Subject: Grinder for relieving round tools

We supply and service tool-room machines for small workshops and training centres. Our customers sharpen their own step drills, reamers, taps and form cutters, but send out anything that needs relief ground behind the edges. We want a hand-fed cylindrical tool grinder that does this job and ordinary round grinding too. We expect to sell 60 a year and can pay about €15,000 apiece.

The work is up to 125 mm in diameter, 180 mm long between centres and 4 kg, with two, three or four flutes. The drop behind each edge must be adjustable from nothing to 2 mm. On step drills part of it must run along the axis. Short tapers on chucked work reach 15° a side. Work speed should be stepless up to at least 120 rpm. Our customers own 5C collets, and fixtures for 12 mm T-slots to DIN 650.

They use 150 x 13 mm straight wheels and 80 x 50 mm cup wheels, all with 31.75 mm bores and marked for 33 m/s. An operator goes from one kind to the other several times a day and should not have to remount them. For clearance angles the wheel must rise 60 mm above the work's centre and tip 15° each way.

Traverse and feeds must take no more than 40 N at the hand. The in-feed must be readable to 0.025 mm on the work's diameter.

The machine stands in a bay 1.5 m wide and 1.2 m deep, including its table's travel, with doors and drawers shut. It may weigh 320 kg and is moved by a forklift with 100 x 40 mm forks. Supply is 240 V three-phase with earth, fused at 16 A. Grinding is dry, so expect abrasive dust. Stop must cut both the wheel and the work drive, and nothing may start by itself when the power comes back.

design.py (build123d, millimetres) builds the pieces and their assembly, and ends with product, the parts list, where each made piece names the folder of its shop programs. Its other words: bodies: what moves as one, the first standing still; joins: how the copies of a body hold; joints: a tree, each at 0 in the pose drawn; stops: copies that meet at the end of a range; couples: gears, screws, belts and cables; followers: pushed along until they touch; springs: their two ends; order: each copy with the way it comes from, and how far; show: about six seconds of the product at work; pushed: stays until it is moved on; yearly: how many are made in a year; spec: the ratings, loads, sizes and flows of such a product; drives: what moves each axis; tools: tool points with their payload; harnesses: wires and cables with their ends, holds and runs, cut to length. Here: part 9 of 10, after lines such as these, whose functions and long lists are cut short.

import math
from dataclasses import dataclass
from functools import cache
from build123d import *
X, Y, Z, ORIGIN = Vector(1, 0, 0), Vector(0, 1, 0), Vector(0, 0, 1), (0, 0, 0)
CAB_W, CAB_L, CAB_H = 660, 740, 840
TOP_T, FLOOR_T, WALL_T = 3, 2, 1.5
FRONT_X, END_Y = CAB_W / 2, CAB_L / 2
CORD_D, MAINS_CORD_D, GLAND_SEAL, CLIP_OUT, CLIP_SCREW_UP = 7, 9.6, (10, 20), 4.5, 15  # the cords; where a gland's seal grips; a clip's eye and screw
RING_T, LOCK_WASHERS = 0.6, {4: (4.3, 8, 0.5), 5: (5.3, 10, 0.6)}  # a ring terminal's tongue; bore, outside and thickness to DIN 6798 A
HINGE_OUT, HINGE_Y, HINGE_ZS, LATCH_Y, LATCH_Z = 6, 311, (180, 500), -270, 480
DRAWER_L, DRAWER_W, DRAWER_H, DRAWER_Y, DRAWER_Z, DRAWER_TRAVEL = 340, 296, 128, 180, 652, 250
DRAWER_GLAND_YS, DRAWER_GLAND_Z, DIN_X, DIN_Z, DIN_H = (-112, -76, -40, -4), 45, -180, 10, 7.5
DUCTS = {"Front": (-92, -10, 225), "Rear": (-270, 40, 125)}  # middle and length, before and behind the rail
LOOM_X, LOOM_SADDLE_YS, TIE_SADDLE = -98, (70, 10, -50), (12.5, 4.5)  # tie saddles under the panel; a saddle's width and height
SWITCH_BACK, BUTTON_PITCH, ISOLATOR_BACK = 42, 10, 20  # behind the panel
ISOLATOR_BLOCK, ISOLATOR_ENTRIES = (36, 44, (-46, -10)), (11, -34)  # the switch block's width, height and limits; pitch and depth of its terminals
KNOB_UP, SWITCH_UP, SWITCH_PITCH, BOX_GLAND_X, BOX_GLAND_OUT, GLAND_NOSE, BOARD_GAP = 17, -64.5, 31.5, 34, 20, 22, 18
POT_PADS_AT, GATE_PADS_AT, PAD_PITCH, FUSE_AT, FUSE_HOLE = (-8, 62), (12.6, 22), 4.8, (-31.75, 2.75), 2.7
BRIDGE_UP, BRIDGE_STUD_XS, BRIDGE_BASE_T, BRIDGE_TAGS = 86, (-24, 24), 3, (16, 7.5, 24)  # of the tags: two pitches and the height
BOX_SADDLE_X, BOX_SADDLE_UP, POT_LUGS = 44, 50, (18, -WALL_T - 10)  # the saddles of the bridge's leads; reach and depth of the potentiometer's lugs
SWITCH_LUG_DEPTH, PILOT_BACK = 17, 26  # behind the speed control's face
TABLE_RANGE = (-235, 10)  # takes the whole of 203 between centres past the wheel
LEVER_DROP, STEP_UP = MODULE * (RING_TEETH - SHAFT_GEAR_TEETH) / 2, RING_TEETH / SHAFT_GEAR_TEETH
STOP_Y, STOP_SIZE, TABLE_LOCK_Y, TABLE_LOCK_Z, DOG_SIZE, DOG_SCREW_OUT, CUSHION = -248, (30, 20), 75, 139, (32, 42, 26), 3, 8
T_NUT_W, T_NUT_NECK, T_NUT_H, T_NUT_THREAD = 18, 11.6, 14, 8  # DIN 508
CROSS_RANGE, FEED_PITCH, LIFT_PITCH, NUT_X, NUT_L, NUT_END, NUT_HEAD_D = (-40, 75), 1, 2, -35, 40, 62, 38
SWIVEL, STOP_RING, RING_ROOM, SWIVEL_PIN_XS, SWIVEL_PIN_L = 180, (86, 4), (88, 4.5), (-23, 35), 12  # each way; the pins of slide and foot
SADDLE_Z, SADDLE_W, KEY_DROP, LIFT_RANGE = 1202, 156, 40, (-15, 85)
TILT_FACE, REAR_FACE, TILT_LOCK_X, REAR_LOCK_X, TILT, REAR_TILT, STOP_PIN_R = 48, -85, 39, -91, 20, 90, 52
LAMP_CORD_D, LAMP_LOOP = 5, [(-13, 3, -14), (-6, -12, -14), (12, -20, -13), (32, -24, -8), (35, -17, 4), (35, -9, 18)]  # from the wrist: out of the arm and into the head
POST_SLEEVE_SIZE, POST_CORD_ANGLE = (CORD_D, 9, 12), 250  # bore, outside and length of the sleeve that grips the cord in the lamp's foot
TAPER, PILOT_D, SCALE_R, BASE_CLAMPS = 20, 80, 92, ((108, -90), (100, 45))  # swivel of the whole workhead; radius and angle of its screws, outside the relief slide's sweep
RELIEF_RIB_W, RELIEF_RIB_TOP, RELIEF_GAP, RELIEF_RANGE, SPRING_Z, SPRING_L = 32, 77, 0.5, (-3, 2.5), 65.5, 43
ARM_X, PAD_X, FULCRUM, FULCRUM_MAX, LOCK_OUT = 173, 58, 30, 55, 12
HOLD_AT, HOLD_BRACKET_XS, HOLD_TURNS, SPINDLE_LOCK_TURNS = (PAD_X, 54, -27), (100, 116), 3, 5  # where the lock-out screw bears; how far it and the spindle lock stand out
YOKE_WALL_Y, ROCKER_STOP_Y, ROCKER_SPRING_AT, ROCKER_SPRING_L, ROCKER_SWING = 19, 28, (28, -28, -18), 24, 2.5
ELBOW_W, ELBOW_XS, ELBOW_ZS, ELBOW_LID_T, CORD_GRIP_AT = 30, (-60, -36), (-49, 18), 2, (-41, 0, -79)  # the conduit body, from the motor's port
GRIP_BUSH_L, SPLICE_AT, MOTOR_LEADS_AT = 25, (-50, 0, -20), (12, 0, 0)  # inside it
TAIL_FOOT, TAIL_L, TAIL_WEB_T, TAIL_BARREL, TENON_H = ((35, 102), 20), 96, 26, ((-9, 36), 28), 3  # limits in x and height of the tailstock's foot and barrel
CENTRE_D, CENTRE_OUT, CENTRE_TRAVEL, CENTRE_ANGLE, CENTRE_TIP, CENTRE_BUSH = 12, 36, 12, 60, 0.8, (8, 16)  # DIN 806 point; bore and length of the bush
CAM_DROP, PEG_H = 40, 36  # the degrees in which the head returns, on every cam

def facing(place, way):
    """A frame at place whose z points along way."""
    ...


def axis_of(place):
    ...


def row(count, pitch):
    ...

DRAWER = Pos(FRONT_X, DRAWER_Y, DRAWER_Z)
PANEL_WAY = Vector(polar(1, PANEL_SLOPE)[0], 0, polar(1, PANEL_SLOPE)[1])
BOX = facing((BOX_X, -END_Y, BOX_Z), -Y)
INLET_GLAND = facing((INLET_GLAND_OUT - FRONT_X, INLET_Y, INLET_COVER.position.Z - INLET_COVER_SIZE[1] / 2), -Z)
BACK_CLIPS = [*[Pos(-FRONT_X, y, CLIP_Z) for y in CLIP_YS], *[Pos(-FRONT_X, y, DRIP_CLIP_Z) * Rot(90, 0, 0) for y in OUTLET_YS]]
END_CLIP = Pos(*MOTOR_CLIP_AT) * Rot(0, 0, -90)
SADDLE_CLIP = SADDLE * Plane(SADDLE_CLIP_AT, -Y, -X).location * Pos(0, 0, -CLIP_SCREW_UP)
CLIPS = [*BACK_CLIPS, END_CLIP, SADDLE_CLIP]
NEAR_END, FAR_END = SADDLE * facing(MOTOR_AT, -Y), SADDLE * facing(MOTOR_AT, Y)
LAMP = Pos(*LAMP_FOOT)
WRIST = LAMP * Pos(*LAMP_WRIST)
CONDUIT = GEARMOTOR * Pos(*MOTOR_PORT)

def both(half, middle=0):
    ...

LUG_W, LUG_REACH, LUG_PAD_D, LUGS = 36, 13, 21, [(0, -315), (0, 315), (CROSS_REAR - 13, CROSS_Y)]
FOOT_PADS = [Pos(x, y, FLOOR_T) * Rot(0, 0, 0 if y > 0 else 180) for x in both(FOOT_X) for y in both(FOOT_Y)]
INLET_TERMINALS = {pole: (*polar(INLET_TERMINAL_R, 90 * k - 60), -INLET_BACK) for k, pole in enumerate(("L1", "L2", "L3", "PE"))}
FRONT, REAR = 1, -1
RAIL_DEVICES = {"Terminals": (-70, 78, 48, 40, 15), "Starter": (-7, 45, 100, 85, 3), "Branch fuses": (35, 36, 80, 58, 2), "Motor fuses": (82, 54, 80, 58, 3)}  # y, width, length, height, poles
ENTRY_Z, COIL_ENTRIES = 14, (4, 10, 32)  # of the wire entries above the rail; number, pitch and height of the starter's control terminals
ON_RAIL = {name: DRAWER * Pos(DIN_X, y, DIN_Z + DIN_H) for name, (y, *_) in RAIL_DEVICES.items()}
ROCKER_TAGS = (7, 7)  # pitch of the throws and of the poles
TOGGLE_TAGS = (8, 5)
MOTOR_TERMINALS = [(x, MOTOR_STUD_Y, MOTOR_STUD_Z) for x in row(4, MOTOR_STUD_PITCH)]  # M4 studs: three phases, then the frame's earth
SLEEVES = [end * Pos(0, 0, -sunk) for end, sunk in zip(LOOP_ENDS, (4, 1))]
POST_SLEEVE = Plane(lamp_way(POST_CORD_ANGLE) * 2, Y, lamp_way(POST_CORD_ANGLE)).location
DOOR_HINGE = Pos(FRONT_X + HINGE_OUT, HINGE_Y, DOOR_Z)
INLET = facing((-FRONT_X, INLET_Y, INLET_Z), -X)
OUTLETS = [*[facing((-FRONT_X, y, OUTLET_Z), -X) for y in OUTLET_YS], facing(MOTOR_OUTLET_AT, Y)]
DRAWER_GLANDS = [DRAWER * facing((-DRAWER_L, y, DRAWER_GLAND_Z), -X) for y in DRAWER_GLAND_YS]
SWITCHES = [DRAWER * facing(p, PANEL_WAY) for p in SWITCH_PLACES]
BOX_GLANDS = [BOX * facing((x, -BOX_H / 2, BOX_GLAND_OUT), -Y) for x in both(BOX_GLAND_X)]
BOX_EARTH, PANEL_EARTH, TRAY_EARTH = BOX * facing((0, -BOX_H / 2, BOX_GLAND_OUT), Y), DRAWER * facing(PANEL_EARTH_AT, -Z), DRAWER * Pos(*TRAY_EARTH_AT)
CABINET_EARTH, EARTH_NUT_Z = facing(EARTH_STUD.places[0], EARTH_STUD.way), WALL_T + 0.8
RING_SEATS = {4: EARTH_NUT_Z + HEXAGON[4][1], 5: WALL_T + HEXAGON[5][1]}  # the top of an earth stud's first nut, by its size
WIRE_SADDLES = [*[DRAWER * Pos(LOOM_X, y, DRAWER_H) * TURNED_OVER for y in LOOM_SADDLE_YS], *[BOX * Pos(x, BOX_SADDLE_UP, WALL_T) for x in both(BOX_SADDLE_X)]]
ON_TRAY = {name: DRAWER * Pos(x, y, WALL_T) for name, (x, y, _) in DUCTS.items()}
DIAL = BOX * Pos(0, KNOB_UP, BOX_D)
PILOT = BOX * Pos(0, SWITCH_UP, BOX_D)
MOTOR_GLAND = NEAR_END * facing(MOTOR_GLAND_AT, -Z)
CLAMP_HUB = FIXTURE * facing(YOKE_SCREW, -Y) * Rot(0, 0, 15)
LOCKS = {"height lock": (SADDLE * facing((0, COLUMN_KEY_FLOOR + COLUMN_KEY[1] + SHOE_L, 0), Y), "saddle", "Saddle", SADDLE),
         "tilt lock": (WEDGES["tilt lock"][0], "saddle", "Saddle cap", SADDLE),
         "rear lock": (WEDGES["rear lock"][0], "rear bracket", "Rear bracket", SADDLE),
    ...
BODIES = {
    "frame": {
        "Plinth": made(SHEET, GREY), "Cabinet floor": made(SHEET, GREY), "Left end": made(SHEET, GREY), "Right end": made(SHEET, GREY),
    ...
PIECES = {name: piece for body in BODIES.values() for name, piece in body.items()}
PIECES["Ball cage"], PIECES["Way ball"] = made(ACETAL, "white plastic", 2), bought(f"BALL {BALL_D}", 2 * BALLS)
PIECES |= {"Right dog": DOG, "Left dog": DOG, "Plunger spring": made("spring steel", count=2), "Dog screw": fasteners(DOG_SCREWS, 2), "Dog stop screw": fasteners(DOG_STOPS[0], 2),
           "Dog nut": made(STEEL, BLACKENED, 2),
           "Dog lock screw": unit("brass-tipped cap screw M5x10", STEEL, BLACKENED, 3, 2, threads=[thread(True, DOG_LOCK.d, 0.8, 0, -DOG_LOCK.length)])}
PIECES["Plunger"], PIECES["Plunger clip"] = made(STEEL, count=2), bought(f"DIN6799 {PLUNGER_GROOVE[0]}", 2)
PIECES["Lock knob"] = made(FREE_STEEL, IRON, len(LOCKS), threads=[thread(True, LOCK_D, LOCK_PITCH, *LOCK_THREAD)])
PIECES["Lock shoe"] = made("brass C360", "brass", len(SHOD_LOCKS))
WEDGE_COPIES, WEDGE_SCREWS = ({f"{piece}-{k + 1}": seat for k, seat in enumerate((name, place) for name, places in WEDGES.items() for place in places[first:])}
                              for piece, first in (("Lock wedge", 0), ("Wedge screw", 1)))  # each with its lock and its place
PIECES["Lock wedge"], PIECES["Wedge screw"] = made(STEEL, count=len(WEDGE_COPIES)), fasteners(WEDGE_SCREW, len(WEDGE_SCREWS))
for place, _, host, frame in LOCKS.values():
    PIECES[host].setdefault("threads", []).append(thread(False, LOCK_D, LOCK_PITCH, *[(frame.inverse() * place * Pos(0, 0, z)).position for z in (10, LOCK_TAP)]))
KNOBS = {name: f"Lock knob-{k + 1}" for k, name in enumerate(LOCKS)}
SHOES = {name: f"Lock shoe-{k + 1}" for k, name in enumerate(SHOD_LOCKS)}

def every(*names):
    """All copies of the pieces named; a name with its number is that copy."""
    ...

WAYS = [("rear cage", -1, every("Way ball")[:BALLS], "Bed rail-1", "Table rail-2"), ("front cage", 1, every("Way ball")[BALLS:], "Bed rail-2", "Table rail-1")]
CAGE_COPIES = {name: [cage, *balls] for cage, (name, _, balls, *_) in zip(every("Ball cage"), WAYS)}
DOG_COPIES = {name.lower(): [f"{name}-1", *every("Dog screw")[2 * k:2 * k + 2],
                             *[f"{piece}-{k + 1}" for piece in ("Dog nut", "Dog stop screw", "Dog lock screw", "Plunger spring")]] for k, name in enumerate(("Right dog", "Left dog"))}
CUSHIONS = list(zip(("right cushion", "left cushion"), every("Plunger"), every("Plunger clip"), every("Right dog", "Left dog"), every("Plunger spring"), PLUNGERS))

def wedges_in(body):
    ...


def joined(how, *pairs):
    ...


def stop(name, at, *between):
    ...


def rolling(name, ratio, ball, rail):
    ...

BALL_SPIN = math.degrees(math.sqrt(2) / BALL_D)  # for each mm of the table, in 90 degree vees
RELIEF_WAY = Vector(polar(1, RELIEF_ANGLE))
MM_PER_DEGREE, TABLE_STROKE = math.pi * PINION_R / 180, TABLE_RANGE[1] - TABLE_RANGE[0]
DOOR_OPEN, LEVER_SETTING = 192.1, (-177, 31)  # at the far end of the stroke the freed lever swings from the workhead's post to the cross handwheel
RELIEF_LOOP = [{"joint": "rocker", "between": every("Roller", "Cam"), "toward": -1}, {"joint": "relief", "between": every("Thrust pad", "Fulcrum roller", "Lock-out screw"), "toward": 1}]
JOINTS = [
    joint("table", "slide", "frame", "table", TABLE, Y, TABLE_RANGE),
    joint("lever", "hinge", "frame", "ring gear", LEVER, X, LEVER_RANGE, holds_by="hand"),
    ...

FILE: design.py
# ---------------------------------------------------------------- order of assembly
def put(names, way=None, travel=None, **more):
    """One step: names, joined by +, come from way."""
    names = names.split(" + ")
    return {"put": names if names[0][0] == "@" else every(*names), **({"from": list(way), "travel": travel} if way is not None else {}), **more}


def group(name, *steps):
    return {"group": name, "steps": list(steps)}


def route(*moves):
    return [list(Vector(move)) for move in moves]


def wedged(lock, travel):
    """The steps that put in a swivel's wedges and their screws."""
    return [put(copy, axis_of(place), travel) for copy, (name, place) in (WEDGE_COPIES | WEDGE_SCREWS).items() if name == lock]


def flanged(name):
    return group(f"{name} pulley", put(f"{name} pulley"), put(f"{name} flange-1", -Y, 20), put(f"{name} flange-2", Y, 30))


ACROSS = Z.cross(RELIEF_WAY)
BY_THE_DOOR = route(X * 60, Z * -220, X * CAB_W)  # to the inside of the back
ORDER = [
    put("Plinth"), put("Foot pad", Z, 80), put("Cabinet floor", Z, 40), put("Left end", Z, 40), put("Right end", Z, 40), put("Shelf", Z, 480),
    group("back", put("Cabinet back"), put("Inlet standoff", -X, 60)), put("@back", -X, 60), put("Runner", Z, 200),
    group("front", put("Front frame"), put("Door stop", -X, 30), put("Hinge pin leaf", X, 30)), put("@front", X, 60),
    group("top", put("Cabinet top"), put("End stiffener + Middle stiffener", -Z, 50)), put("@top", Z, 50),
    group("door", put("Door"), put("Hinge door leaf", X, 30), put("Latch body + Latch wing", X, 40), put("Latch nut", -X, 30)),
    put("Hole plug", -Y, 20), put("Mains inlet + Back gland-1 + Back gland-2 + Earth stud", -X, 40), put("Back gland-3", Y, 40),
    put("Inlet nut + Back gland nut-1 + Back gland nut-2 + Earth nut-1", path=BY_THE_DOOR), put("Back gland nut-3", path=route(Y * -100, Z * -60, X * CAB_W)),
    group("inlet cover", put("Inlet cover"), put("Inlet gland", -Z, 20), put("Inlet gland nut", path=route(Z * 10, X * -60))),
    *[put(name, path=BY_THE_DOOR) for name in ("Earth lock washer", "Earth nut-2", "@inlet cover", "Inlet cover screw")],
    *[put(screw, path=route(Z * 200, Y * -pad.position.Y, X * CAB_W)) for screw, pad in zip(every("Levelling screw"), FOOT_PADS)],
    group("control back", put("Control back"), put("Case standoff + Bridge stud", Y, 60), put("Thyristor bridge", -Y, 20), put("Bridge nut + Box wire saddle", -Y, 20)),
    put("@control back", -Y, 30), put("Control back screw", -Y, 70), put("Control back nut", path=route(Y * 120, Z * -250, X * 200)),
    group("speed control", put("Control case"), put("Case earth stud", -Z, 20), *[put(copy, path=route(Z * 15, Y * 50)) for copy in ("Case earth washer", "Case earth nut-1")],
          put("Potentiometer + Potentiometer shaft + Power switch", Y, 80), put("Potentiometer nut + Toggle nut", -Y, 30), put("Speed knob", -Y, 30),
          put("Knob screw", -Z, 25), put("Direction switch + Pilot lamp", -Y, 40), put("Pilot nut", Y, 60), put("Control gland + Sleeved gland", -Z, 20),
          put("Control gland nut", path=route(Z * 10, Y * 50)), *[put(name, path=route(Z * 15, Y * 50)) for name in ("Case lock washer", "Case earth nut-2")],
          put("Board spacer", Y, 60), put("Face screw", -Y, 30), put("Speed board", Y, 40), put("Board screw", Y, 40)),
    group("bed", put("Bed"), put("Rear bush + Bed oiler + Way oiler", -X, 30), put("Passage plug + Cage stop", Z, 40), put("Grease plug", Y, 30),
          put("Bed rail", Z, 80), put("Bed rail screw", Z, 90),
          *[step for (name, copies), inward in zip(CAGE_COPIES.items(), (X, -X))
            for step in (group(name, put(copies[0]), put(" + ".join(copies[1:]), Z, 20)), put(f"@{name}", path=route(inward * 20, Z * 80)))],
          group("table", put("Table"), put("Table rail + Rack", -Z, 30), put("Table rail screw + Rack screw", -Z, 50), put("Table oiler", Z, 20),
                *[put(nut, -Y, 380) for nut in every("Dog nut")], put("Dog pin", X, 30), put("Right dog + Left dog", X, 30), put("Dog screw", X, 50),
                put("Dog stop screw-1", Y, 60), put("Dog stop screw-2", -Y, 60), put("Dog lock screw", Z, 20),
                *[step for _, plunger, clip, _, spring, place in CUSHIONS for step in (put(spring, axis_of(place), 60), put(plunger, axis_of(place), 60), put(clip, X, 20))],
                put("T-nut-2", -Y, 420), put("T-nut-1", -Y, 90)),
          put("@table", -Y, 720), put("Preload screw", X, 40), put("Preload nut", X, 20),  # the front rail's screws are only snug until now
          put("Rail plug", Z, 20), put("Table cover-1", -Y, 30), put("Table cover-2", Y, 30),
          put("Table cover screw-1 + Table cover screw-2", path=route(Y * -24, Z * -30)), put("Table cover screw-3 + Table cover screw-4", path=route(Y * 24, Z * -30)),
          put("Shield screw", Z, 20), put("Stop dowel", X, 30), put("Stop block + Lock block", X, 40), put("Stop block screw", X, 50), put(SHOES["table lock"], X, 40), put(KNOBS["table lock"], X, 40),
          group("pinion shaft", put("Pinion shaft"), put("Shaft key-1", -Z, 20), put("Collar", X, 110), put("Collar screw", -Z, 20)),
          put("Pinion", -Z, 140), put("@pinion shaft", X, 280), put("Pinion screw", -Z, 80),
          group("quill", put("Shaft quill"), put("Front bush", X, 40)), put("@quill", X, 100), put("Quill screw", X, 80), put("Shaft key-2", -Z, 20),
          put("Shaft gear", X, 30), put("Shaft circlip", X, 20),
          put("Ring gear", X, 70), put("Hub screw", -Z, 30),
          group("lever", put("Lever hub"), put("Traverse lever", -Y, 30), put("Grip", -Y, 70), put("Lever plunger + Lever plunger pin", X, 40)), put("@lever", X, 40),
          put("Lever hub screw-1", -Z, 20), put("Lever hub screw-2", Z, 20),
          group("cross nut", put("Nut bracket"), put("Cross nut", -X, 50), put("Cross nut screw", -Z, 15), put("Backlash screw", -X, 20)), put("@cross nut", Z, 140),
          group("feed", put("Screw bracket"), put("Feed bearing-1 + Feed bearing washer-1", -X, 20), put("Feed bearing-2 + Feed bearing washer-2", X, 20), put("Cross screw", -X, 120)),
          put("@feed", X, 470), put("Bracket screw", X, 60), put("Nut plug", -X, 30), put("Felt ring", X, 90), put("Cross dial", X, 90), put("Dial screw", Z, 30),
          group("cross wheel", put("Cross handwheel"), put("Cross handle", X, 30)), put("@cross wheel", X, 50),
          put("Cross wheel nut", X, 30), put("Cross wheel screw", -Z, 80),
          group("cross slide", put("Cross slide"), put("Way felt", -Z, 20), put("Slide cover", -X, 30), put("Slide cover screw", path=route(X * -24, Z * -30)),
                put("Apron", X, 20), put("Apron strip", -Z, 30), put("Apron screw", path=route(X * 14, Z * -30))),
          put("@cross slide", -X, 420), put("Cross gib", -X, 380), put("Gib screw", Y, 60), put("Gib nut", Y, 20), put("Nut bracket screw", Z, 40)),
    put("@bed", Z, 60), *[put(bolt, path=route(Z * -43, Y * -y, Z * -260, X * CAB_W)) for bolt, (_, y) in zip(every("Bed bolt"), LUGS)],
    put("Slide pin", Z, 20), put("Stop ring", Z, 20), group("foot", put("Column foot"), put("Foot pin", -Z, 20)), put("@foot", Z, 30),
    put("Swivel washer", Z, 50), put("Swivel bolt", Z, 80), put("Index pin", Z, 60), put("Column", Z, 100), put("Column screw", Y, 70),
    put("Column key", Y, 20), put("Column key screw", Y, 20), group("lift nut", put("Lift nut"), put("Nut skirt", -Z, 20)), put("@lift nut", Z, 310),
    group("saddle", put("Saddle"), put("Saddle gib screw", X, 40), put("Saddle gib nut", path=route(X * -10, Y * 60)), put("Saddle gib", X, 30),
          put("Saddle cap", X, 30), put("Saddle screw", -X, 50), put("Stop pin-1", X, 20), put("Stop pin-2", -X, 20)), put("@saddle", Z, 260),
    put("Guide key", X, 60), put(SHOES["height lock"], Y, 70), put(KNOBS["height lock"], Y, 70),
    group("lift", put("Column cap"), put("Lift screw", -Z, 100), put("Lift bearing + Lift bearing washer", Z, 70), put("Cap felt", Z, 70), put("Lift dial", Z, 70), put("Lift dial screw", Y, 30),
          put("Lift handwheel", Z, 50), put("Lift wheel nut", Z, 30), put("Lift wheel screw", -Y, 80), put("Lift handle", Z, 30)),
    put("@lift", Z, 270), put("Column cap screw", Y, 20),
    group("wheel motor", put("Wheel motor + Wheel motor shaft"), put("Tilt plate", -X, 30), put("Motor screw", -X, 60), put("Motor gland", Y, 20),
          put("Wheel guard", -Y, 80), put("Cup guard", Y, 80), put("Guard set screw-1", Z, 80), put("Guard set screw-2", -Z, 50),
          *[put(key, path=route(X * 5, Y * y)) for key, y in zip(every("Flange key"), both(60))],
          put("Inner flange-1", -Y, 60), *[put(name, -Y, 50) for name in ("Blotter-1", "Grinding wheel", "Blotter-2", "Outer flange-1", "Left wheel nut")], put("Guard cover", -Y, 30), put("Guard screw", -Y, 30),
          put("Inner flange-2", Y, 60), *[put(name, Y, 50) for name in ("Blotter-3", "Cup wheel", "Blotter-4", "Outer flange-2", "Right wheel nut")],
          put("Cup lid", Y, 30), put("Cup lid screw-1", -Z, 20), put("Cup lid screw-2", Z, 20)),

    put("@wheel motor", X, 60), *wedged("tilt lock", 55), put(KNOBS["tilt lock"], path=route(Z * 46, X * 60)),
    put("Rear bracket", -X, 40), *wedged("rear lock", 50), put(KNOBS["rear lock"], Z, 80), put("Bracket clamp screw", -X, 60), put("Lamp post + Lamp arm + Lamp head", Y, 80), put("Lamp screw", Y, 40),
    *[put(name, axis_of(end), 14) for name, end in zip(("Arm cord sleeve", "Head cord sleeve", "Post cord sleeve"), (*SLEEVES, POST_SLEEVE))],
    put("Subplate", Z, 30), put("Slot washer", Z, 20), put("Subplate screw + Slot screw", Z, 40),
    group("fixture base", put("Fixture base"), put("Post", Z, 30), put("Post screw", -Z, 40), put("Torque post", Z, 30), put("Torque post screw", -Z, 30),
          put("Lock-out bracket", Y, 20), put("Lock-out bracket screw", Y, 30), put("Lock-out screw", X, 70)),
    put("@fixture base", Z, 30), put("Left base screw + Right base screw", Z, 50),
    group("relief slide", put("Slide base"), *[put(f"{name}-{k}", way, 20) for name in ("Oil plug washer", "Oil plug") for k, way in ((1, -ACROSS), (2, ACROSS))],
          *[put(f"Inner way-{k} + Outer way-{k}", Z, 30) for k in (1, 2)], put("Inner way screw", Z, 40), put("Relief slide", Z, 30), put("Outer way screw", Z, 50),
          put("Relief gib screw", ACROSS, 30), put("Relief gib nut", ACROSS, 20), put("Return spring", RELIEF_WAY, 60), put("End plate-1", RELIEF_WAY, 20), put("End plate-2", -RELIEF_WAY, 20),
          put("End plate screw-1 + End plate screw-2 + Slide oiler-1", RELIEF_WAY, 30), put("End plate screw-3 + End plate screw-4 + Slide oiler-2", -RELIEF_WAY, 30),
          put("Swivel seat", Z, 20), put("Seat screw", Z, 40)),
    put("@relief slide", Z, 130), *wedged("relief lock", 115), put(KNOBS["relief lock"], axis_of(LOCKS["relief lock"][0]), 60), put("Oldham disc", Z, 40),
    group("head", put("Housing"), put("Head nipple", Z, 20), put("Thrust pad", X, 20), put("Pad screw", X, 20), put("Bearing cup-1 + Bearing cone-1", Y, 40), put("Cone spacer", -Y, 130),
          put("Bearing cup-2 + Bearing cone-2", -Y, 30),
          *[step for k, way in ((1, Y), (2, -Y)) for step in (group(f"cap {k}", put(f"Bearing cap-{k}"), put(f"Spindle felt-{k}", -way, 20)), put(f"@cap {k}", way, 30))],
          put(" + ".join(every("Bearing cap screw")[:4]), Y, 30), put(" + ".join(every("Bearing cap screw")[4:]), -Y, 30),
          group("spindle", put("Spindle"), put("Collet pin", Z, 20)), put("@spindle", Y, 310), put("Seal sleeve", -Y, 160), put("Bearing nut", -Y, 150), put("Bearing nut screw", Z, 30),
          put("Cam key", X, 40), put("Cam", -Y, 130), put("Cam nut", -Y, 120),
          flanged("Spindle"), put("@Spindle pulley", -Y, 60), put("Spindle pulley screw", Z, 30), put("Collet", Y, 100), put("Spindle lock", Z, 50),
          group("chuck", put("Chuck plate"), put("Chuck", Y, 20), put("Chuck screw", -Y, 40), put("Step drill", Y, 40)), put("@chuck", Y, 30)),
    put("@head", Z, 140), *wedged("head lock", 36), put(KNOBS["head lock"], ACROSS, 40),
    put("Yoke", X, 80), group("yoke clamp", put("Clamp hub"), put("Ball lever", -Plane(CLAMP_HUB).y_dir, 20)), put("@yoke clamp", -Y, 40),
    group("arm", put("Pivot arm"), put("Pivot bearing-1", -Z, 30), put("Pivot bearing-2", Z, 30), put("Pivot washer", Z, 30),
          group("rocker", put("Rocker"), put("Pivot pin", -Z, 20), put("Rocker bar", Z, 30), put("Bar screw", -Z, 30),
                put("Roller washer", Y, 20), put("Roller stud + Roller", Y, 30), put("Roller nut", -Y, 20),
                group("fulcrum", put("Fulcrum"), put("Fulcrum roller race + Fulcrum roller", -X, 20), put("Fulcrum pin", Z, 35)),
                put("@fulcrum", Y, 60), put("Fulcrum screw", -Y, 120), put("Stroke knob", -Y, 20),
                put("Keeper pin + Fulcrum stop", Z, 20), put("Rocker spring", X, 30)),
          put("@rocker", Z, 60), put("Pivot circlip", -Z, 20)),
    put("@arm", Z, 120), put("Arm screw", Z, 70),
    put("Motor leg", -X, 70), put("Leg screw", Z, 30), put("Keep plate", -Y, 20), put("Keep screw", -Y, 30), put("Jack screw", -Z, 35),
    put("Platform", Z, 50), put("Platform screw-1", -Y, 35), put("Platform screw-2", Y, 35),
    group("gearmotor", put("Gearmotor + Gearmotor shaft"), group("studs", put("Stud plate"), put("Guard stud", Y, 35), put("Stud nut", -Y, 35)), put("@studs", -Y, 50),
          put("Stud plate screw", -Y, 40), put("Pulley key", Z, 20), flanged("Motor"), put("@Motor pulley", -Y, 40), put("Motor pulley screw", X, 60),
          put("Conduit body", -X, 40)),
    put("@gearmotor", Z, 120), put("Gearmotor screw", Z, 20), put("Belt", in_place="wound"),
    group("belt guard", put("Belt guard"), put("Belt guard rim", Y, 40)), put("Belt guard spacer", -Y, 40), put("@belt guard", -Y, 60), put("Belt guard screw", -Y, 30),
    group("draw tube", put("Draw tube"), put("Spindle handwheel", -Y, 40)), put("@draw tube", -Y, 270),
    group("tailstock", put("Tailstock"), put("Centre bush", Y, 20), put("Centre spring", -Y, 90), put("Tail centre", -Y, 110), put("Pull knob", Y, 20),
          put(SHOES["centre lock"], X, 40), put(KNOBS["centre lock"], X, 40), put("Tailstock washer", path=route(Z * 5, Y * -30)), put("Tailstock bolt", path=route(Z * 40, Y * -30)),
          put("Tailstock nut", -Z, 20)),
    group("head centre", put("Head centre"), group("driver", put("Driver"), put("Driver pin", Z, 20), put("Driver nut", Z, 35)), put("@driver", Z, 30), put("Driver screw", -Y, 20)),
    put("@tailstock", path=route(Z * (TENON_H + T_NUT_H + 2), X * FRONT_X)), *[put(name, path=route(Z * (PEG_H + 2), X * FRONT_X)) for name in ("@head centre", "Cam peg")], put("Peg screw", path=route(Z * -50, X * FRONT_X)),
    *[put(name, path=route(Z * (PEG_H + 2), X * FRONT_X)) for name in ("Three-lobe cam", "Four-lobe cam")],
    put("@door", turn={"at": list(DOOR_HINGE.position), "axis": list(Z), "angle": 90}, path=route(Z * 26, X * 60)),
    *[put(name, path=route(X * -30, (0, DRAWER_Y - LATCH_Y, 0), (0, 0, DRAWER_Z + 60 - LATCH_Z), X * 100)) for name in ("Latch tongue", "Tongue screw")],
    put("@speed control", -Y, 70), put("Case screw", -Y, 30), put("Conduit cover", -X, 20), put("Conduit screw", -X, 20),
    put("Terminal lock washer", Z, 30), put("Motor terminal nut", Z, 30), put("Motor lid", Z, 20), put("Motor lid screw", Z, 20), put("Warning plate", Z, 20),
    *[put(" + ".join(every(name)[:len(BACK_CLIPS)]), -X, 20) for name in ("Cord clip", "Clip screw")],
    put(f"{every('Cord clip')[-1]} + Saddle cord clip", Y, 20), put(f"{every('Clip screw')[-1]} + Saddle clip screw", Y, 20),
    group("drawer", put("Drawer tray"), put("DIN rail standoff + Duct stud + Tray earth stud", -Z, 20), put("DIN rail + Front duct + Rear duct", Z, 140),
          put("DIN rail screw + Duct washer + Tray earth washer", Z, 140), put("Duct nut + Tray earth nut-1", Z, 140),
          put("Mains gland + Drawer gland", -X, 20), put("Drawer gland nut", path=route(X * 12, Z * 110)), put("Motor fuses + Branch fuses + Starter + Terminals", Z, 140),
          put("Tray lock washer", Z, 140), put("Tray earth nut-2 + Front duct lid + Rear duct lid", Z, 140),
          group("panel", put("Drawer panel"), put("Panel earth stud", Z, 20), put("Panel earth washer", -Z, 20), put("Panel earth nut-1 + Wire saddle", -Z, 20),
                put("Isolator + Start button + Stop button + Emergency stop", PANEL_WAY, 60), put("Switch nut", -PANEL_WAY, 50), put("Isolator block", -PANEL_WAY, 30),
                put("Drawer pull", X, 20), put("Pull screw", -X, 20), put("Drawer stop nut + Hatch nut", -Z, 20), put("Drawer stop screw", Z, 20)),
          put("@panel", Z, 160), put("Panel front screw", X, 40), put("Panel rear screw", -X, 40),
          *[put(name, path=route(Z * -15, (-60, 40, 0), Z * 60)) for name in ("Panel lock washer", "Panel earth nut-2")], put("Drawer hatch", Z, 20), put("Hatch screw", Z, 20)),
    put("@drawer", X, DRAWER_L + 40), put("Drawer catch", X, 20), put("Catch screw", X, 20),
]


# ---------------------------------------------------------------- wiring
# Supply: 240 V three-phase with earth, 3 A, fused at 16 A in the building, at the rear inlet.
#   Mains cord:       inlet -> terminals 1 to 4 -> isolator (1L) -> 6 A fuses (2L) -> starter and 2 A branch fuses (3L) -> terminals 7 to 10 (4L)
#   Wheel motor cord: starter -> terminals 12 to 15 -> wheel motor, 370 W, 1.8 A; it runs one way only, down at the work, which tightens both wheel nuts
#   Lamp cord:        terminals 8, 10, 11 -> lamp, 40 W, 0.2 A
#   Coil, 240 V:      4L1 -> emergency stop (SAFE) -> stop (READY) -> start, or the starter's contact 13-14 (RUN) -> A1, overload contact, 95 -> 4L2
#   Control cord:     RUN and 4L2 at terminals 5 to 7 -> speed control, 1.1 A, so that all that drops the starter stops the work too
#   Gearmotor cord:   speed control -> gearmotor, 0 to 180 V DC, 0.7 A
# Terminals 7-8 and 9-10 are bridged; 4, 5, 11 and 12 are earth and clamp to the rail. Two wires at one clamp share a twin ferrule.
# Earth rings lie under a lock washer between two nuts, on studs whose seats are masked from the paint.
MAINS_A, WHEEL_A, BRANCH_A, CONTROL_A, ARMATURE_A, LAMP_A, COIL_A = 3, 1.8, 1.3, 1.1, 0.7, 0.2, 0.05
LINE_WIRE, POWER_WIRE, CONTROL_WIRE, EARTH_WIRE, EARTH = "2.5 mm2 flex black", "1.5 mm2 flex black", "1 mm2 flex red", "2.5 mm2 flex green-yellow", "green-yellow"
MAINS_CORD, CONTROL_CORD, LAMP_CORD, MOTOR_CORD = range(4)  # by their glands in the drawer
ISOLATOR, START, STOP, EMERGENCY = SWITCHES
DUCT_Z, CORE_L = 24, 50  # the height of the loom in a duct; how far a cord is stripped in the drawer
CORDS_STEP = "Case screw-1"  # the outer cords are run once the machine stands and the speed control is mounted
WORLD, CORD_GRIP = Location(), CONDUIT * facing(CORD_GRIP_AT, -Z)


def point(frame, *place):
    return list((frame * Pos(*place)).position)


def heading(frame, way):
    return list(((frame * Pos(way)).position - frame.position).normalized())


def led(frame, *places):
    """The points along which a run is led."""
    return [point(frame, *place) for place in places]


def end(on, by, frame, place, out, across=None, **more):
    """Wire ends on a copy; across is the way of their row, or of a ring's stud."""
    return {"on": on, "by": by, "at": point(frame, *place), "out": heading(frame, out), **({"row": heading(frame, across)} if across else {}), **more}


def clamps(on, by, frame, places, out, **more):
    """Wire ends at named terminals."""
    middle = sum((Vector(p) for p in places.values()), Vector()) / len(places)
    return end(on, by, frame, middle, out, pins={str(pin): point(frame, *p) for pin, p in places.items()}, **more)


def rail_end(device, side, poles=None, **more):
    """Ferrules in a device on the rail, whose poles count from 1."""
    _, width, length, _, count = RAIL_DEVICES[device]
    places = {pole: (side * length / 2, row(count, width / count)[pole - 1], ENTRY_Z) for pole in poles or range(1, count + 1)}
    return clamps(f"{device}-1", "ferrule", ON_RAIL[device], places, side * X, **more)


def button_end(copy, frame, pins):
    return clamps(copy, "ferrule", frame, {pin: (x, 0, -SWITCH_BACK) for pin, x in zip(pins, row(2, BUTTON_PITCH))}, -Z)


def isolator_end(side):
    return end("Isolator block-1", "ferrule", ISOLATOR, (0, side * ISOLATOR_BLOCK[1] / 2, ISOLATOR_ENTRIES[1]), side * Y, X, pitch=ISOLATOR_ENTRIES[0])


def earth_ring(stud, frame, out, layer=0, d=4):
    """out is in the product's frame; layer counts the rings that lie under it."""
    return end(stud, f"ring M{d}", WORLD, point(frame, 0, 0, RING_SEATS[d] + layer * RING_T), out, axis_of(frame))


def lugs(copy, x, y, pitch):
    """A pair of solder lugs, one of each pole, on a switch of the speed control; each joint is sleeved."""
    return end(copy, "solder", PILOT, (x, y, -SWITCH_LUG_DEPTH), -Z, X, pitch=pitch)


def on_board(reference, **more):
    return {"board": "Speed board-1", "ref": reference, **more}


def stripped(frame, body="frame", inside=10):
    """Where a cord's jacket ends, behind its gland."""
    return {"by": "strip", "at": point(frame, 0, 0, -inside), "along": heading(frame, -Z), "body": body}


def gripped(copy, frame, at=sum(GLAND_SEAL) / 2, **more):
    return {"by": copy, "at": point(frame, 0, 0, at), "along": heading(frame, Z), **more}


def clipped(clip):
    return {"by": every("Cord clip", "Saddle cord clip")[CLIPS.index(clip)], "at": point(clip, -CLIP_OUT, 0, 0), "along": heading(clip, Y)}


def tied(k, bundle):
    return {"tie": every("Wire saddle", "Box wire saddle")[k], "at": point(WIRE_SADDLES[k], 0, 0, TIE_SADDLE[1] + bundle / 2), "along": heading(WIRE_SADDLES[k], Y)}


def fork(frame, *place):
    return {"at": point(frame, *place), "along": heading(frame, Y)}


def in_duct(name, y):
    """Where wires part from the loom in a duct."""
    return fork(DRAWER, DUCTS[name][0], y, DUCT_Z)


def cord(kind, mm2, d, *cores):
    """A cord between the stripped ends a and b. Each core is its net, the terminals that it goes on to, its colour and its current."""
    return {"cables": [{"kind": f"{len(cores)}x{mm2:g} {kind}", "d": d, "from": "a", "to": "b",
                        "cores": [[net, str(k), str(k), colour, amps] for k, (net, _, _, colour, amps) in enumerate(cores, 1)]}],
            "wires": [[net, f"{side}.{k}", pin, f"{mm2:g} mm2 flex {colour}", amps] for k, (net, *pins, colour, amps) in enumerate(cores, 1) for side, pin in zip("ab", pins) if pin]}


def drawer_ends(*poles):
    """A cord's cores are clamped through the hatch, with the drawer standing out."""
    ferrules = rail_end("Terminals", REAR, poles, after="Panel rear screw-1")
    return {"x": ferrules, "a": stripped(facing(ferrules["at"], -X), "drawer", -CORE_L)}


def loop_holds(k):
    return {"drawer": gripped(f"Drawer gland-{k}", DRAWER_GLANDS[k]), "wall": gripped(f"Back gland-{k}", OUTLETS[k - 1], after=CORDS_STEP)}


def drawer_loop(k):
    """From the drawer's gland to that in the back: the loop hangs clear of the shelf, and still sags with the drawer at its stop."""
    return led(Pos(0, DRAWER_Y + DRAWER_GLAND_YS[k], 0), (-95, 0, 660), (-115, 0, 540), (-180, 0, 485), (-245, 0, 540), (-265, 0, 650))


def drip_loop(k):
    """From a gland in the back down to its clip."""
    return led(Pos(OUTLETS[k - 1].position), (-52, 0, -25), (-30, 0, -58))


DRAWER_WIRING = [
    {"name": "Fuse links", "after": "Terminals-1",
     "ends": {"fuses": rail_end("Motor fuses", REAR), "branch": rail_end("Branch fuses", REAR), "starter": rail_end("Starter", REAR)},
     "holds": {"d1": in_duct("Rear", 52)},
     "runs": [["fuses", 56, "d1", 52, "branch"], {"via": ["d1", 84, *led(ON_TRAY["Rear"], (0, -30, DUCT_Z)), "starter"], "in": "Rear duct-1"}],
     "wires": [*[[f"3L{k}", f"fuses.{k}", f"starter.{k}", POWER_WIRE, WHEEL_A] for k in (1, 2, 3)], *[[f"3L{k}", f"fuses.{k}", f"branch.{k}", POWER_WIRE, BRANCH_A] for k in (1, 2)]]},
    {"name": "Drawer loom", "after": "Terminals-1",
     "ends": {"mains": rail_end("Terminals", FRONT, range(1, 6)), "control": rail_end("Terminals", FRONT, range(6, 11)), "motor": rail_end("Terminals", FRONT, range(13, 16)),
              "starter": rail_end("Starter", FRONT), "branch": rail_end("Branch fuses", FRONT), "fuses": rail_end("Motor fuses", FRONT),
              "coil": clamps("Starter-1", "ferrule", ON_RAIL["Starter"], {pin: (RAIL_DEVICES["Starter"][2] / 2, y, COIL_ENTRIES[2]) for pin, y in zip((95, "A1", 14, 13), row(*COIL_ENTRIES[:2]))}, X),
              "line": isolator_end(-1), "load": isolator_end(1), "start": button_end("Start button-1", START, (3, 4)), "stop": button_end("Stop button-1", STOP, (1, 2)),
              "emergency": button_end("Emergency stop-1", EMERGENCY, (1, 2)), "tray": earth_ring("Tray earth stud-1", TRAY_EARTH, X), "panel": earth_ring("Panel earth stud-1", PANEL_EARTH, Y)},
     "holds": {**{f"d{k}": in_duct("Front", y) for k, y in enumerate((-82, -54, -23, 18, 66), 1)}, **{f"t{k + 1}": tied(k, bundle) for k, bundle in enumerate((9, 7.6, 3.7))}},
     "runs": [{"via": ["d1", 28, "d2", 31, "d3", 41, "d4", 48, "d5"], "in": "Front duct-1"},
              ["d1", 74, "mains"], ["d2", 76, "control"], ["d3", 76, "motor"], ["d3", 50, "starter"], ["d4", 68, *led(DRAWER, (-104, 0, 31)), "coil"], ["d4", 61, "branch"], ["d5", 60, "fuses"],
              ["d1", 95, *led(DRAWER, (-94, -122, 20), (-108, -134, 12)), "tray"],
              # three loops let the panel be lifted while its switches are wired
              {"via": ["d1", 185, *led(DRAWER, (-78, -66, 16), (-55, -45, 12), (-25, -50, 10), (-22, -85, 10)), "line"], "cover": "ties"},
              {"via": ["d3", 195, *led(DRAWER, (-78, -41, 26), (-55, -62, 42), (-72, -68, 80), (-85, -72, 108), (-82, -92, 116)), "load"], "cover": "ties"},
              {"via": ["d5", 260, *led(DRAWER, (-92, 105, 25), (-110, 134, 40), (-140, 136, 75), (-110, 130, 110), (LOOM_X, 100, 120)), "t1"], "cover": "spiral"},
              ["t1", 61, "t2", 61, "t3", 67, "panel"], ["t1", 105, "emergency"], ["t2", 100, "stop"], ["t2", 105, "start"]],
     "wires": [*[wire for k, phase in enumerate("UVW", 1) for wire in (
                   [f"1L{k}", f"mains.{k}", f"line.{k}", LINE_WIRE, MAINS_A], [f"2L{k}", f"load.{k}", f"fuses.{k}", LINE_WIRE, MAINS_A],
                   [phase, f"starter.{k}", f"motor.{12 + k}", POWER_WIRE, WHEEL_A])],
               *[[net, a, b, CONTROL_WIRE, amps] for net, a, b, amps in (
                   ("4L1", "branch.1", "control.9", BRANCH_A), ("4L2", "branch.2", "control.7", BRANCH_A),
                   ("4L1", "control.10", "emergency.1", CONTROL_A), ("SAFE", "emergency.2", "stop.1", CONTROL_A),
                   ("READY", "stop.2", "start.3", CONTROL_A), ("READY", "start.3", "coil.13", CONTROL_A), ("RUN", "start.4", "coil.A1", CONTROL_A), ("RUN", "start.4", "coil.14", CONTROL_A),
                   ("RUN", "coil.14", "control.6", CONTROL_A), ("4L2", "coil.95", "control.8", COIL_A))],
               ["PE", "mains.4", "panel.1", EARTH_WIRE], ["PE", "mains.5", "tray.1", EARTH_WIRE]]}]

BRIDGE = BOX * Pos(0, BRIDGE_UP, WALL_T + BRIDGE_TAGS[2])
THROW, POLE = ROCKER_TAGS
BOX_WIRING = [
    {"name": "Potentiometer leads", "after": "Face screw-1",
     "ends": {"pads": on_board("RV4", out=heading(BOX, Z)), "pot": end("Potentiometer-1", "solder", DIAL, (0, *POT_LUGS), Y, -X, pitch=PAD_PITCH)},
     "runs": [["pads", 75, *led(BOX, (-5, 62, 37), (-18, 52, 37)), "pot"]],
     "wires": [[net, f"pads.{k}", f"pot.{k}", f"0.5 mm2 {colour}", 0.01] for k, (net, colour) in enumerate((("SLOW", "white"), ("WIPER", "orange"), ("FAST", "violet")), 1)]},
    {"name": "Power switch leads", "after": "Board screw-1",
     "ends": {"switch": lugs("Power switch-1", SWITCH_PITCH, TOGGLE_TAGS[0] / 2, TOGGLE_TAGS[1]), "line": on_board("J1")},
     "runs": [["switch", 44, "line"]],
     "wires": [["L1", "switch.2", "line.1", "0.75 mm2 brown", CONTROL_A], ["L2", "switch.1", "line.2", "0.75 mm2 black", CONTROL_A]]},
    {"name": "Pilot lamp leads", "after": "Board screw-1",
     "ends": {"lamp": end("Pilot lamp-1", "lead", PILOT, (0, 0, -PILOT_BACK), -Z, X, pitch=4), "pilot": on_board("J2")},
     "runs": [["lamp", 50, "pilot"]],
     "wires": [["L2", "lamp.2", "pilot.1", "0.5 mm2 black", 0.01], ["FUSED", "lamp.1", "pilot.2", "0.5 mm2 brown", 0.01]]},
    {"name": "Bridge leads", "after": "Board screw-1",
     "ends": {"bridge": end("Thyristor bridge-1", "flag 4.8", BRIDGE, (-BRIDGE_TAGS[0] / 2, 0, 0), -X, Y, pitch=BRIDGE_TAGS[1]), "ac": on_board("J3"),
              "forward": lugs("Direction switch-1", -SWITCH_PITCH, THROW, POLE), "reverse": lugs("Direction switch-1", -SWITCH_PITCH, -THROW, POLE)},
     "holds": {"tie": tied(3, 5.6), "y": fork(BOX, -BOX_SADDLE_X, -25, 8)},
     "runs": [["bridge", 72, *led(BOX, (-43, 86, 22), (-45, 72, 13)), "tie", 82, "y", 58, "forward", 30, "reverse"], ["y", 48, *led(BOX, (-37, -43, 13)), "ac"]],
     "wires": [["L2", "ac.1", "bridge.1", "0.75 mm2 black", CONTROL_A], ["FUSED", "ac.2", "bridge.2", "0.75 mm2 brown", CONTROL_A],
               *[[net, a, b, f"0.75 mm2 {colour}", ARMATURE_A] for net, colour, *pins in (("A+", "red", "bridge.3", "forward.1", "reverse.2"), ("A-", "blue", "bridge.4", "forward.2", "reverse.1"))
                 for a, b in zip(pins, pins[1:])]]},
    {"name": "Gate leads", "after": "Board screw-1",
     "ends": {"gates": end("Thyristor bridge-1", "flag 4.8", BRIDGE, (BRIDGE_TAGS[0] / 2, 0, 0), X, Y, pitch=BRIDGE_TAGS[1]), "pads": on_board("J4")},
     "holds": {"tie": tied(4, 3.6)},
     "runs": [{"via": ["gates", 76, *led(BOX, (43, 86, 22), (45, 72, 12)), "tie", 115, *led(BOX, (38, 15, 5), (5, 10, 5)), "pads"], "cover": "twisted"}],
     "wires": [[net, f"pads.{k}", f"gates.{k}", f"0.5 mm2 {colour}", 0.05] for k, (net, colour) in enumerate((("A+", "red"), ("GATE1", "white"), ("GATE2", "grey")), 1)]}]

MAINS = cord("flex cable", 2.5, MAINS_CORD_D, *[(f"1L{k}", f"x.{k}", f"L{k}.1", colour, MAINS_A) for k, colour in enumerate(("brown", "black", "grey"), 1)], ("PE", "x.4", "stud.1", EARTH, 0))
ARMATURE = cord("flex cable", 1, CORD_D, ("M1", "switch.1", "splice.1", "brown", ARMATURE_A), ("M2", "switch.2", "splice.2", "blue", ARMATURE_A), ("PE", "stud.1", "splice.3", EARTH, 0))
ARMATURE["wires"] += [[net, f"splice.{k}", f"motor.{k}", f"0.75 mm2 {colour}", amps]
                      for k, (net, colour, amps) in enumerate((("M1", "red", ARMATURE_A), ("M2", "black", ARMATURE_A), ("PE", EARTH, 0)), 1)]
LAMP_CORES = (("4L1", "brown", LAMP_A), ("4L2", "blue", LAMP_A), ("PE", EARTH, 0))
CORDS = [
    {"name": "Inlet earth", "after": "Earth nut-1",
     "ends": {"inlet": end("Mains inlet-1", "ferrule", INLET, INLET_TERMINALS["PE"], -Z), "stud": earth_ring("Earth stud-1", CABINET_EARTH, (0, 1, 1), d=5)},
     "runs": [["inlet", 72, "stud"]], "wires": [["PE", "inlet.1", "stud.1", EARTH_WIRE]]},
    {"name": "Mains cord", "after": "Earth nut-1", **MAINS,
     "ends": {**drawer_ends(1, 2, 3, 4), "b": stripped(INLET_GLAND), "stud": earth_ring("Earth stud-1", CABINET_EARTH, -Z, layer=1, d=5),
              **{pole: end("Mains inlet-1", "ferrule", INLET, INLET_TERMINALS[pole], -Z) for pole in ("L1", "L2", "L3")}},
     "holds": {"drawer": gripped("Mains gland-1", DRAWER_GLANDS[MAINS_CORD]), "cover": gripped("Inlet gland-1", INLET_GLAND)},
     "runs": [["x", 46, "a", 104, "drawer", 660, *led(WORLD, (-105, 60, 650), (-125, 45, 510), (-210, 10, 430), (-295, -25, 510)), "cover", 25, "b"],
              ["b", 85, "L1"], ["b", 75, "L2"], ["b", 68, "L3"], ["b", 95, "stud"]]},
    {"name": "Control cord", "after": "Control gland nut-1",  # this cord and the next are wired into the case on the bench
     **cord("flex cable", 1, CORD_D, ("RUN", "x.6", "switch.2", "brown", CONTROL_A), ("4L2", "x.7", "switch.1", "blue", CONTROL_A), ("PE", "x.5", "stud.1", EARTH, 0)),
     "ends": {**drawer_ends(5, 6, 7), "b": stripped(BOX_GLANDS[0]), "switch": lugs("Power switch-1", SWITCH_PITCH, -TOGGLE_TAGS[0] / 2, TOGGLE_TAGS[1]),
              "stud": earth_ring("Case earth stud-1", BOX_EARTH, (-1, -2, 0))},
     "holds": {**loop_holds(CONTROL_CORD), **{f"c{k}": clipped(clip) for k, clip in enumerate(BACK_CLIPS[:-1], 1)}, "box": gripped("Control gland-1", BOX_GLANDS[0])},
     "runs": [["x", 46, "a", 104, "drawer", 620, *drawer_loop(CONTROL_CORD), "wall", 148, *drip_loop(CONTROL_CORD), "c4", 146, "c3", 111, "c2", 111, "c1",
               1060, *led(WORLD, (-336, -300, 440), (-340, -372, 320), (-310, -380, 230), (-220, -380, 210), (-95, -380, 315), (55, -380, 475), (170, -385, 560)),
               "box", 25, "b", 92, *led(BOX, (-20, -82, 12), (20, -78, 12)), "switch"], ["b", 75, *led(BOX, (-30, -80, 26), (-18, -80, 38), (-10, -92, 39)), "stud"]]},
    {"name": "Gearmotor cord", "after": "Control gland nut-1", **ARMATURE,
     "ends": {"switch": lugs("Direction switch-1", -SWITCH_PITCH, 0, POLE), "stud": earth_ring("Case earth stud-1", BOX_EARTH, (1, -2, 0), layer=1), "a": stripped(BOX_GLANDS[1]),
              "b": stripped(CORD_GRIP, "fixture", GRIP_BUSH_L + 2.5), "splice": {"by": "splice", "at": point(CONDUIT, *SPLICE_AT), "along": list(Z), "row": list(Y), "pitch": 6, "body": "fixture"},
              "motor": end("Gearmotor-1", "lead", CONDUIT, MOTOR_LEADS_AT, -X, Y, pitch=2.5, after=CORDS_STEP)},
     "holds": {"box": gripped("Sleeved gland-1", BOX_GLANDS[1]), "grip": gripped("Conduit body-1", CORD_GRIP, -GRIP_BUSH_L / 2, after=CORDS_STEP)},
     "runs": [["switch", 98, *led(BOX, (-20, -72, 8), (20, -82, 8)), "a", 25, "box",
               1420, *led(WORLD, (245, -390, 500), (185, -390, 345), (140, -390, 300), (105, -390, 360), (115, -390, 600), (60, -380, 840), (10, -260, 1100)),
               "grip", 15, "b", 35, "splice", 78, "motor"],
              ["a", 75, *led(BOX, (30, -80, 26), (18, -80, 38), (10, -92, 39)), "stud"]]},
    {"name": "Wheel motor cord", "after": CORDS_STEP,
     **cord("robot cable", 1, CORD_D, *[(phase, f"x.{k}", f"motor.{phase}", colour, WHEEL_A) for k, (phase, colour) in enumerate(zip("UVW", ("brown", "black", "grey")), 13)],
            ("PE", "x.12", "motor.PE", EARTH, 0)),
     "ends": {**drawer_ends(12, 13, 14, 15), "b": stripped(MOTOR_GLAND, "wheelhead"),
              "motor": clamps("Wheel motor-1", "ring M4", NEAR_END, dict(zip(("U", "V", "W", "PE"), MOTOR_TERMINALS)), -Z, across=Y)},
     "holds": {**loop_holds(MOTOR_CORD), "end": clipped(END_CLIP), "saddle": clipped(SADDLE_CLIP), "gland": gripped("Motor gland-1", MOTOR_GLAND)},
     "runs": [["x", 46, "a", 111, "drawer", 660, *led(WORLD, (-95, 190, 660), (-115, 205, 530), (-185, 235, 465), (-255, 270, 520), (-270, 310, 595)), "wall",
               148, *led(WORLD, (-245, 422, 610), (-212, 400, 610)), "end"],
              {"via": ["end", 1120, *led(WORLD, (-110, 380, 570), (-85, 390, 470), (-20, 415, 425), (35, 450, 490), (25, 470, 670), (-10, 440, 840), (-30, 330, 1030)), "saddle"],
               "cover": "braid"},  # the loop for cross travel, lift and swivel; the braid takes the wear where it lies against cabinet and slide
              ["saddle", 245, *led(WORLD, (-22, 290, 1215), (5, 322, 1250), (55, 332, 1256)), "gland", 25, "b", 52, "motor"]]},  # the bow for the tilt
    {"name": "Lamp cord", "after": CORDS_STEP,
     **cord("flex cable", 1, CORD_D, *[(net, f"x.{pole}", None, colour, amps) for pole, (net, colour, amps) in zip((10, 8, 11), LAMP_CORES)]),
     "ends": {**drawer_ends(8, 10, 11), "b": end("Lamp post-1", "lead", LAMP * POST_SLEEVE, ORIGIN, Z)},
     "holds": {**loop_holds(LAMP_CORD), "clip": clipped(BACK_CLIPS[-1]), "sleeve": gripped("Post cord sleeve-1", LAMP * POST_SLEEVE, POST_SLEEVE_SIZE[2] / 2)},
     "runs": [["x", 46, "a", 104, "drawer", 620, *drawer_loop(LAMP_CORD), "wall", 148, *drip_loop(LAMP_CORD), "clip",
               1500, *led(WORLD, (-345, 150, 420), (-370, 240, 300), (-410, 330, 420), (-440, 340, 620), (-440, 340, 790), (-400, 335, 935), (-290, 310, 1110), (-205, 280, 1205)),
               "sleeve", 6, "b"]]},
    {"name": "Lamp wrist loop", "after": "Head cord sleeve-1",  # the lamp comes wired through its tubes, and with this loop
     "ends": {name: end(f"Lamp {name}-1", "lead", WRIST * sleeve, ORIGIN, Z) for name, sleeve in zip(("arm", "head"), SLEEVES)},
     "runs": [{"via": ["arm", 100, *led(WRIST, *LAMP_LOOP[2:4]), "head"], "cover": "sleeve"}],
     "wires": [[net, f"arm.{k}", f"head.{k}", f"0.5 mm2 silicone {colour}", amps] for k, (net, colour, amps) in enumerate(LAMP_CORES, 1)]}]
HARNESSES = [*DRAWER_WIRING, *BOX_WIRING, *CORDS]

product = {
    "name": "Universal cylindrical tool grinder",
    "yearly": 60,
    "pieces": {name: {**({} if "bought" in piece else {"folder": name.lower().replace(" ", "_").replace("-", "_")}), **{k: v for k, v in piece.items() if k != "count"}} for name, piece in PIECES.items()},
    "bodies": {**{name: every(*body, *wedges_in(name)) for name, body in BODIES.items()}, **{name: [knob, SHOES[name]] if name in SHOES else [knob] for name, knob in KNOBS.items()},
               **DOG_COPIES, **{name: [plunger, clip] for name, plunger, clip, *_ in CUSHIONS},
               **{name: copies[:1] for name, copies in CAGE_COPIES.items()}, **{ball.lower(): [ball] for ball in every("Way ball")}},

    "joins": [
        *joined("weld", ("Foot pad", "Plinth"), ("Plinth", "Cabinet floor"), *[(pan_, wall) for pan_ in ("Cabinet floor", "Cabinet top") for wall in ("Left end", "Right end", "Cabinet back", "Front frame")],  # MIG stitches
                *[(end, other) for end in ("Left end", "Right end") for other in ("Cabinet back", "Front frame", "Shelf")], ("Runner", "Cabinet back"), ("Runner", "Front frame"),
                ("End stiffener", "Cabinet top"), ("Middle stiffener", "Cabinet top"), ("Door stop", "Front frame"), ("Hinge pin leaf", "Front frame"), ("Hinge door leaf", "Door"),
                ("Belt guard rim", "Belt guard")),
        *joined("press", ("Inlet standoff", "Cabinet back"), ("Case standoff", "Control back"), ("Bridge stud", "Control back"), ("DIN rail standoff", "Drawer tray"), ("Drawer stop nut", "Drawer panel"), ("Panel earth stud", "Drawer panel"),
                ("Tray earth stud", "Drawer tray"), ("Duct stud", "Drawer tray"),
                ("Case earth stud", "Control case"), ("Rear bush", "Bed"), ("Front bush", "Shaft quill"), ("Bed oiler", "Bed"), ("Way oiler", "Bed"), ("Cage stop", "Bed"),
                ("Passage plug", "Bed"), ("Traverse lever", "Lever hub"), ("Cross nut", "Nut bracket"), *[(shoe, KNOBS[name]) for name, shoe in SHOES.items()],
                ("Table oiler", "Table"), ("Slide pin", "Cross slide"), ("Foot pin", "Column foot"), ("Stop pin-1", "Saddle cap"), ("Stop pin-2", "Saddle"),
                ("Slide oiler-1", "End plate-1"), ("Slide oiler-2", "End plate-2"), ("Stroke knob", "Fulcrum screw"), ("Head nipple", "Housing"),
                ("Collet pin", "Spindle"), ("Spindle flange", "Spindle pulley"), ("Motor flange", "Motor pulley"), ("Fulcrum stop", "Rocker bar"), ("Keeper pin", "Rocker"), ("Spindle handwheel", "Draw tube"),
                ("Centre bush", "Tailstock"), ("Arm cord sleeve", "Lamp arm"), ("Head cord sleeve", "Lamp head"), ("Post cord sleeve", "Lamp post"), ("Dog pin", "Table"),
                ("Pivot pin", "Rocker"), ("Pivot bearing", "Pivot arm"), ("Fulcrum pin", "Fulcrum"), ("Stop dowel", "Bed"), ("Nut skirt", "Lift nut"), ("Hatch nut", "Drawer panel")),
        *joined("rests", ("Tailstock", "Shelf"), ("Head centre", "Shelf"), ("Three-lobe cam", "Shelf"), ("Four-lobe cam", "Three-lobe cam")),
        *joined("glue", ("Way felt", "Cross slide"), ("Wire saddle", "Drawer panel"),
                ("Box wire saddle", "Control back"), ("Felt ring", "Screw bracket"), ("Cap felt", "Column cap"), ("Warning plate", "Motor lid"), *zip(every("Spindle felt"), every("Bearing cap")),
                *[(f"Blotter-{k + 1}", "Cup wheel" if k > 1 else "Grinding wheel") for k in range(4)]),
        *joined("snap", ("Hole plug", "Left end"), ("Direction switch", "Control case"), *[(device, "DIN rail") for device in RAIL_DEVICES],
                ("Isolator block", "Isolator"), *[(f"{name} duct lid", f"{name} duct") for name in DUCTS])],
    "joints": JOINTS,
    "stops": [
        stop("table", TABLE_RANGE[0], "Dog stop screw-1", "Stop block"), stop("table", TABLE_RANGE[1], "Dog stop screw-2", "Stop block"),
        stop("right dog", 0, "Dog nut-1", "Dog pin-1"), stop("right dog", TABLE_RANGE[0], "Dog stop screw-1", "Stop block"),
        stop("left dog", 0, "Dog nut-2", "Dog pin-2"), stop("left dog", TABLE_STROKE, "Dog stop screw-2", "Stop block"),
        *[end for name, plunger, clip, body, *_ in CUSHIONS for end in (stop(name, -CUSHION - 1, plunger, body), stop(name, 0, clip, body))],
        *[stop("swivel", at, "Stop ring", "Slide pin") for at in both(SWIVEL)], *[stop("stop ring", at, "Stop ring", "Slide pin") for at in both(SWIVEL / 2)],
        *[stop("cross", at, "Nut bracket", "Bed") for at in CROSS_RANGE], *[stop("height", at, "Guide key", "Column") for at in LIFT_RANGE],
        *[stop("tilt", at, "Tilt plate", "Stop pin-1") for at in both(TILT)], *[stop("rear tilt", at, "Rear bracket", "Stop pin-2") for at in (0, REAR_TILT)],
        *[stop("taper", at, "Fixture base", "Left base screw") for at in both(TAPER)], stop("relief", RELIEF_RANGE[0], "End plate-1", "Slide base"), stop("relief", RELIEF_RANGE[1], "End plate-2", "Slide base"),
        *[stop("lock-out", at, "Clamp hub", "Post") for at in (0, LOCK_OUT)], stop("stroke", -FULCRUM, "Fulcrum", "Rocker"), stop("stroke", FULCRUM_MAX - FULCRUM, "Fulcrum", "Fulcrum stop"),
        stop("rocker", -ROCKER_SWING, "Rocker", "Yoke"), stop("lock-out screw", -360 * HOLD_TURNS, "Lock-out screw", "Lock-out bracket"),
        stop("index pin", 0, "Index pin", "Column foot"), stop("door", 0, "Door", "Door stop"), stop("door", DOOR_OPEN, "Door", "Right end"),
        stop("tail centre", 0, "Pull knob", "Centre bush"), stop("tail centre", CENTRE_TRAVEL, "Tail centre", "Centre bush"),
        stop("drawer", 0, "Drawer panel", "Front frame"), stop("drawer", DRAWER_TRAVEL, "Drawer stop screw", "Drawer catch")],
    "couples": [
        {"follows": "pinion", "drive": "lever", "ratio": STEP_UP, "between": every("Shaft gear", "Ring gear")},
        {"follows": "table", "drive": "pinion", "ratio": -MM_PER_DEGREE, "between": every("Rack", "Pinion")},
        *[rolling(cage, 0.5, balls[0], bed_rail) for cage, _, balls, bed_rail, _ in WAYS],  # the balls go half as far as the table
        *[rolling(ball.lower(), -side * BALL_SPIN, ball, table_rail) for _, side, balls, _, table_rail in WAYS for ball in balls],
        {"follows": "head swivel", "drive": "relief swivel", "ratio": -1, "between": every("Housing", "Oldham disc")},  # the slide turns under the head, which stays parallel
        {"follows": "cross", "drive": "cross wheel", "ratio": FEED_PITCH / 360, "between": every("Cross nut", "Cross screw")},
        {"follows": "height", "drive": "lift wheel", "ratio": LIFT_PITCH / 360, "between": every("Lift nut", "Lift screw")},
        {"follows": "stroke", "drive": "stroke screw", "ratio": 1 / 360, "between": every("Fulcrum", "Fulcrum screw")},
        {"follows": "work", "drive": "work motor", "between": every("Spindle pulley", "Motor pulley"), "belt": "Belt-1"}],
    "followers": [{"joint": "stop ring", "between": every("Stop ring", "Foot pin"), "pushed": True},
                  *[{"joint": name, "between": every(plunger, "Stop block"), "toward": 1} for name, plunger, *_ in CUSHIONS],
                  *RELIEF_LOOP * 4,
                  {"joint": "parallel guide", "between": every("Oldham disc", "Housing"), "pushed": True}],
